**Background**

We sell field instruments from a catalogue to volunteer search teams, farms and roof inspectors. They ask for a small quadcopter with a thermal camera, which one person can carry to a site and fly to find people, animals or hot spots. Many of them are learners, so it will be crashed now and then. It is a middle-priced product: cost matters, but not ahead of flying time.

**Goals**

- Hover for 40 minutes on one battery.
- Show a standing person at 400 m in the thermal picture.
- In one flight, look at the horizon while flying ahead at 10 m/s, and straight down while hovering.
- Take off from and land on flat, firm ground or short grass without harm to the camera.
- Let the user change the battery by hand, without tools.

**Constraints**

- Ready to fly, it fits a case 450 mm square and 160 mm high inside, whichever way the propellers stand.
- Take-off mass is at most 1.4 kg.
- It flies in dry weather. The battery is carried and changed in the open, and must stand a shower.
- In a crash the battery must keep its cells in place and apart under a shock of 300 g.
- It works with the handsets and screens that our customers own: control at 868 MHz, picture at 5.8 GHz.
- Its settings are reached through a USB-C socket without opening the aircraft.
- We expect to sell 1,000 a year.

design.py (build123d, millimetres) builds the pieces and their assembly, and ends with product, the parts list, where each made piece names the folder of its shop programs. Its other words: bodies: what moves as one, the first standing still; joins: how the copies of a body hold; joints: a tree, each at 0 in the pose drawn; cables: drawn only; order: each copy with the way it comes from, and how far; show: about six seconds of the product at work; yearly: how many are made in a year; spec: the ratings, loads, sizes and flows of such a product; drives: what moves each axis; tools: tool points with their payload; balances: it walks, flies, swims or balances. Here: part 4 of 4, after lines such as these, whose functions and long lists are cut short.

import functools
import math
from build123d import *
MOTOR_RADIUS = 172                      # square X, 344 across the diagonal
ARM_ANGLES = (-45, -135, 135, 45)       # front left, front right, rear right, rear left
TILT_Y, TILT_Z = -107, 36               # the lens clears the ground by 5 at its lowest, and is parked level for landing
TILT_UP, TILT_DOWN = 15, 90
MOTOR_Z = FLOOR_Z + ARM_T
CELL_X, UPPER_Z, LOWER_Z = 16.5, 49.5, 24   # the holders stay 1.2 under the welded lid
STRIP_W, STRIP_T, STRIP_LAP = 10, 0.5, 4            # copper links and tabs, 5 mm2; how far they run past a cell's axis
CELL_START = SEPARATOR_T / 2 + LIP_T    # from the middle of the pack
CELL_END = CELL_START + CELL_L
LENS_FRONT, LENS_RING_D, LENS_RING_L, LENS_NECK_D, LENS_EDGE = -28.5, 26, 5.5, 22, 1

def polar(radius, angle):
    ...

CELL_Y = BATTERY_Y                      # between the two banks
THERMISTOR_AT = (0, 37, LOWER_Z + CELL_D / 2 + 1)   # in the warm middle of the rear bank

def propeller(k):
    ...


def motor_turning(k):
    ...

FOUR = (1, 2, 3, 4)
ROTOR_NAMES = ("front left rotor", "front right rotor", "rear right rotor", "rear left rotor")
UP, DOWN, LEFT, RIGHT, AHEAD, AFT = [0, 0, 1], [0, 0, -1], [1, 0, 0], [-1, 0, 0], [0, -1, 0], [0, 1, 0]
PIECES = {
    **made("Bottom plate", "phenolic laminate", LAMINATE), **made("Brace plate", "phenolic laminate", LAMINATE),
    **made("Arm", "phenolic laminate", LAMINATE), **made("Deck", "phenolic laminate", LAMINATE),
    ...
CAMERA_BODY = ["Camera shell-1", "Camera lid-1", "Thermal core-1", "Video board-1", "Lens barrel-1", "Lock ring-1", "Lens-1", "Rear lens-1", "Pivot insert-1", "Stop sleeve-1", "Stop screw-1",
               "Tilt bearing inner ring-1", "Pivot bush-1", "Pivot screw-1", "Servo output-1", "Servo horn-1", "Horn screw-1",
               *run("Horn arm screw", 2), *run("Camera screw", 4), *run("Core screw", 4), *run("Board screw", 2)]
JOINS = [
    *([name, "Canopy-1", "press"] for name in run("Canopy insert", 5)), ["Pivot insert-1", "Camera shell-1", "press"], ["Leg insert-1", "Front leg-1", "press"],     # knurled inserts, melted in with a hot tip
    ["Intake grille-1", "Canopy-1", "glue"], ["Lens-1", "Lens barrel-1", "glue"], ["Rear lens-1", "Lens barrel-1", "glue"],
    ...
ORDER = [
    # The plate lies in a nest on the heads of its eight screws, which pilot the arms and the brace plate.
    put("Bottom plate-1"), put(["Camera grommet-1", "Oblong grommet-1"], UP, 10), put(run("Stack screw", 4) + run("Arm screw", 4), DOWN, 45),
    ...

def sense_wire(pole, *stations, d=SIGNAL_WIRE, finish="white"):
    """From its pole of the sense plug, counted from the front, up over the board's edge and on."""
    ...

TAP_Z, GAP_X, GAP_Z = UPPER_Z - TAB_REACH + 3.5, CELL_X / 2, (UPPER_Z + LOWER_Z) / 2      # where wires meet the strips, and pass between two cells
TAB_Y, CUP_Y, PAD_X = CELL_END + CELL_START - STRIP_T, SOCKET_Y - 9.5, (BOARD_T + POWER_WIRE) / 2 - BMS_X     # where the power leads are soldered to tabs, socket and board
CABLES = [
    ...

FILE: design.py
    sense_wire(0, ((-GAP_X, 15.5, GAP_Z + 1.5), (1, -0.1, 0.7)), ((-2.5, 9, 43.5), AHEAD), ((-2.5, 0, 43), (0, -1, -0.3)), ((-GAP_X - 1, -14, GAP_Z - 2), (-0.6, -1, -0.3)),
               ((-19.5, -42, TAP_Z + 1), AHEAD), ((-19.5, CELL_Y - TAB_Y, TAP_Z + 1), AHEAD)),
    sense_wire(1, ((-GAP_X, 16.9, GAP_Z + 0.5), (1, -0.1, 0.6)), ((-1.2, 9, 42), AHEAD), ((-1.2, 1, 41), (0, -1, -0.3)), ((-4, -6, 37.5), (-1, -0.4, -0.3)),
               ((-12, -6, 32), (-1, 0.5, -0.6)), ((-CELL_X, CELL_Y - CELL_START, TAP_Z - 2), AFT)),
    sense_wire(2, ((-GAP_X, 18.3, GAP_Z), (1, 0, 0.5)), ((1.5, 10, 42), AHEAD), ((1.5, -8, 42), AHEAD), ((GAP_X, -30, GAP_Z), (0.4, -1, -0.25)), ((CELL_X, CELL_Y - CELL_END, TAP_Z), AHEAD)),
    sense_wire(3, ((-GAP_X, 19.7, GAP_Z - 0.5), (1, 0, 0.3)), ((GAP_X, 19, GAP_Z - 0.5), (1, -0.2, -0.35)), ((CELL_X, CELL_Y + STRIP_T, TAP_Z), AHEAD)),
    sense_wire(4, ((-GAP_X, 21, GAP_Z - 0.5), (1, 0, 0.3)), ((GAP_X, 25, GAP_Z - 0.5), (1, 0.7, -0.35)), ((CELL_X, 48, TAP_Z), AFT), ((CELL_X, CELL_Y + CELL_END, TAP_Z), AFT)),
    sense_wire(5, ((-15.5, 18, TAP_Z - 2.5), (0, -1, -0.3)), ((-15.5, CELL_Y + CELL_START, TAP_Z - 3), AHEAD)),
    sense_wire(6, ((-17.8, 27.5, TAP_Z + 4), (0.1, 1, 0.3)), ((-19.5, 60, TAP_Z + 4), AFT), ((-19.5, CELL_Y + TAB_Y, TAP_Z + 2), AFT)),
    *(sense_wire(pole, ((-GAP_X, 26 + 2 * side, GAP_Z - 1), (1, 0.2, 0.3)), ((-side, *THERMISTOR_AT[1:]), AFT), d=0.5, finish="black") for pole, side in ((7, -0.5), (8, 0.5))),
]

TURNS = 3600
product = {
    "name": "Thermal-camera quadcopter",
    "yearly": 1000,
    "pieces": PIECES,
    "bodies": {"frame": ["Bottom plate-1"], "camera": CAMERA_BODY,
               **{name: [*motor_turning(k), propeller(k), f"Propeller sleeve-{k}", f"Propeller nut-{k}"] for k, name in zip(FOUR, ROTOR_NAMES)}},
    "joins": JOINS,
    "joints": [*({"name": name, "type": "hinge", "on": "frame", "moves": name, "at": [*polar(MOTOR_RADIUS, angle), MOTOR_Z], "axis": UP} for name, angle in zip(ROTOR_NAMES, ARM_ANGLES)),
               {"name": "tilt", "type": "hinge", "on": "frame", "moves": "camera", "at": [0, TILT_Y, TILT_Z], "axis": LEFT, "range": [-TILT_UP, TILT_DOWN]}],
    # 1300 rpm/V is 0.0073 N m/A: 19 A rated, 38 A peak. The flight controller holds the rotors to 14,000 rpm.
    "drives": [*({"joint": name, "by": [f"Motor stator-{k}", f"Motor shaft-{k}"], "rated": 0.14, "peak": 0.28, "speed": 84000, "brake": False} for k, name in zip(FOUR, ROTOR_NAMES)),
               {"joint": "tilt", "by": ["Tilt servo-1", "Servo output-1"], "rated": 0.07, "peak": 0.22, "speed": 300, "brake": False}],
    "tools": [{"on": "Lens barrel-1", "at": [0, TILT_Y + LENS_FRONT, TILT_Z], "payload_kg": 0}],     # the camera is the whole payload
    "balances": True,
    "cables": CABLES,
    "order": ORDER,
    "show": [{"move": {**{name: (-1) ** k * TURNS * step for k, name in zip(FOUR, ROTOR_NAMES)}, "tilt": tilt}, "seconds": 1.5, "steady": True}
             for step, tilt in ((0.2, -TILT_UP), (0.5, 45), (0.9, TILT_DOWN), (1.3, 0))],
    "spec": {"grams": 1330, "volts": 21.6, "watts": 175, "run_hours": 0.67,
             "loads": [*({"on": f"Motor base-{k}", "newtons": 11, "way": UP} for k in FOUR),      # full thrust of one 8 inch propeller
                       {"joint": "tilt", "newton_metres": 0.22}]},                                # the servo's stall
}
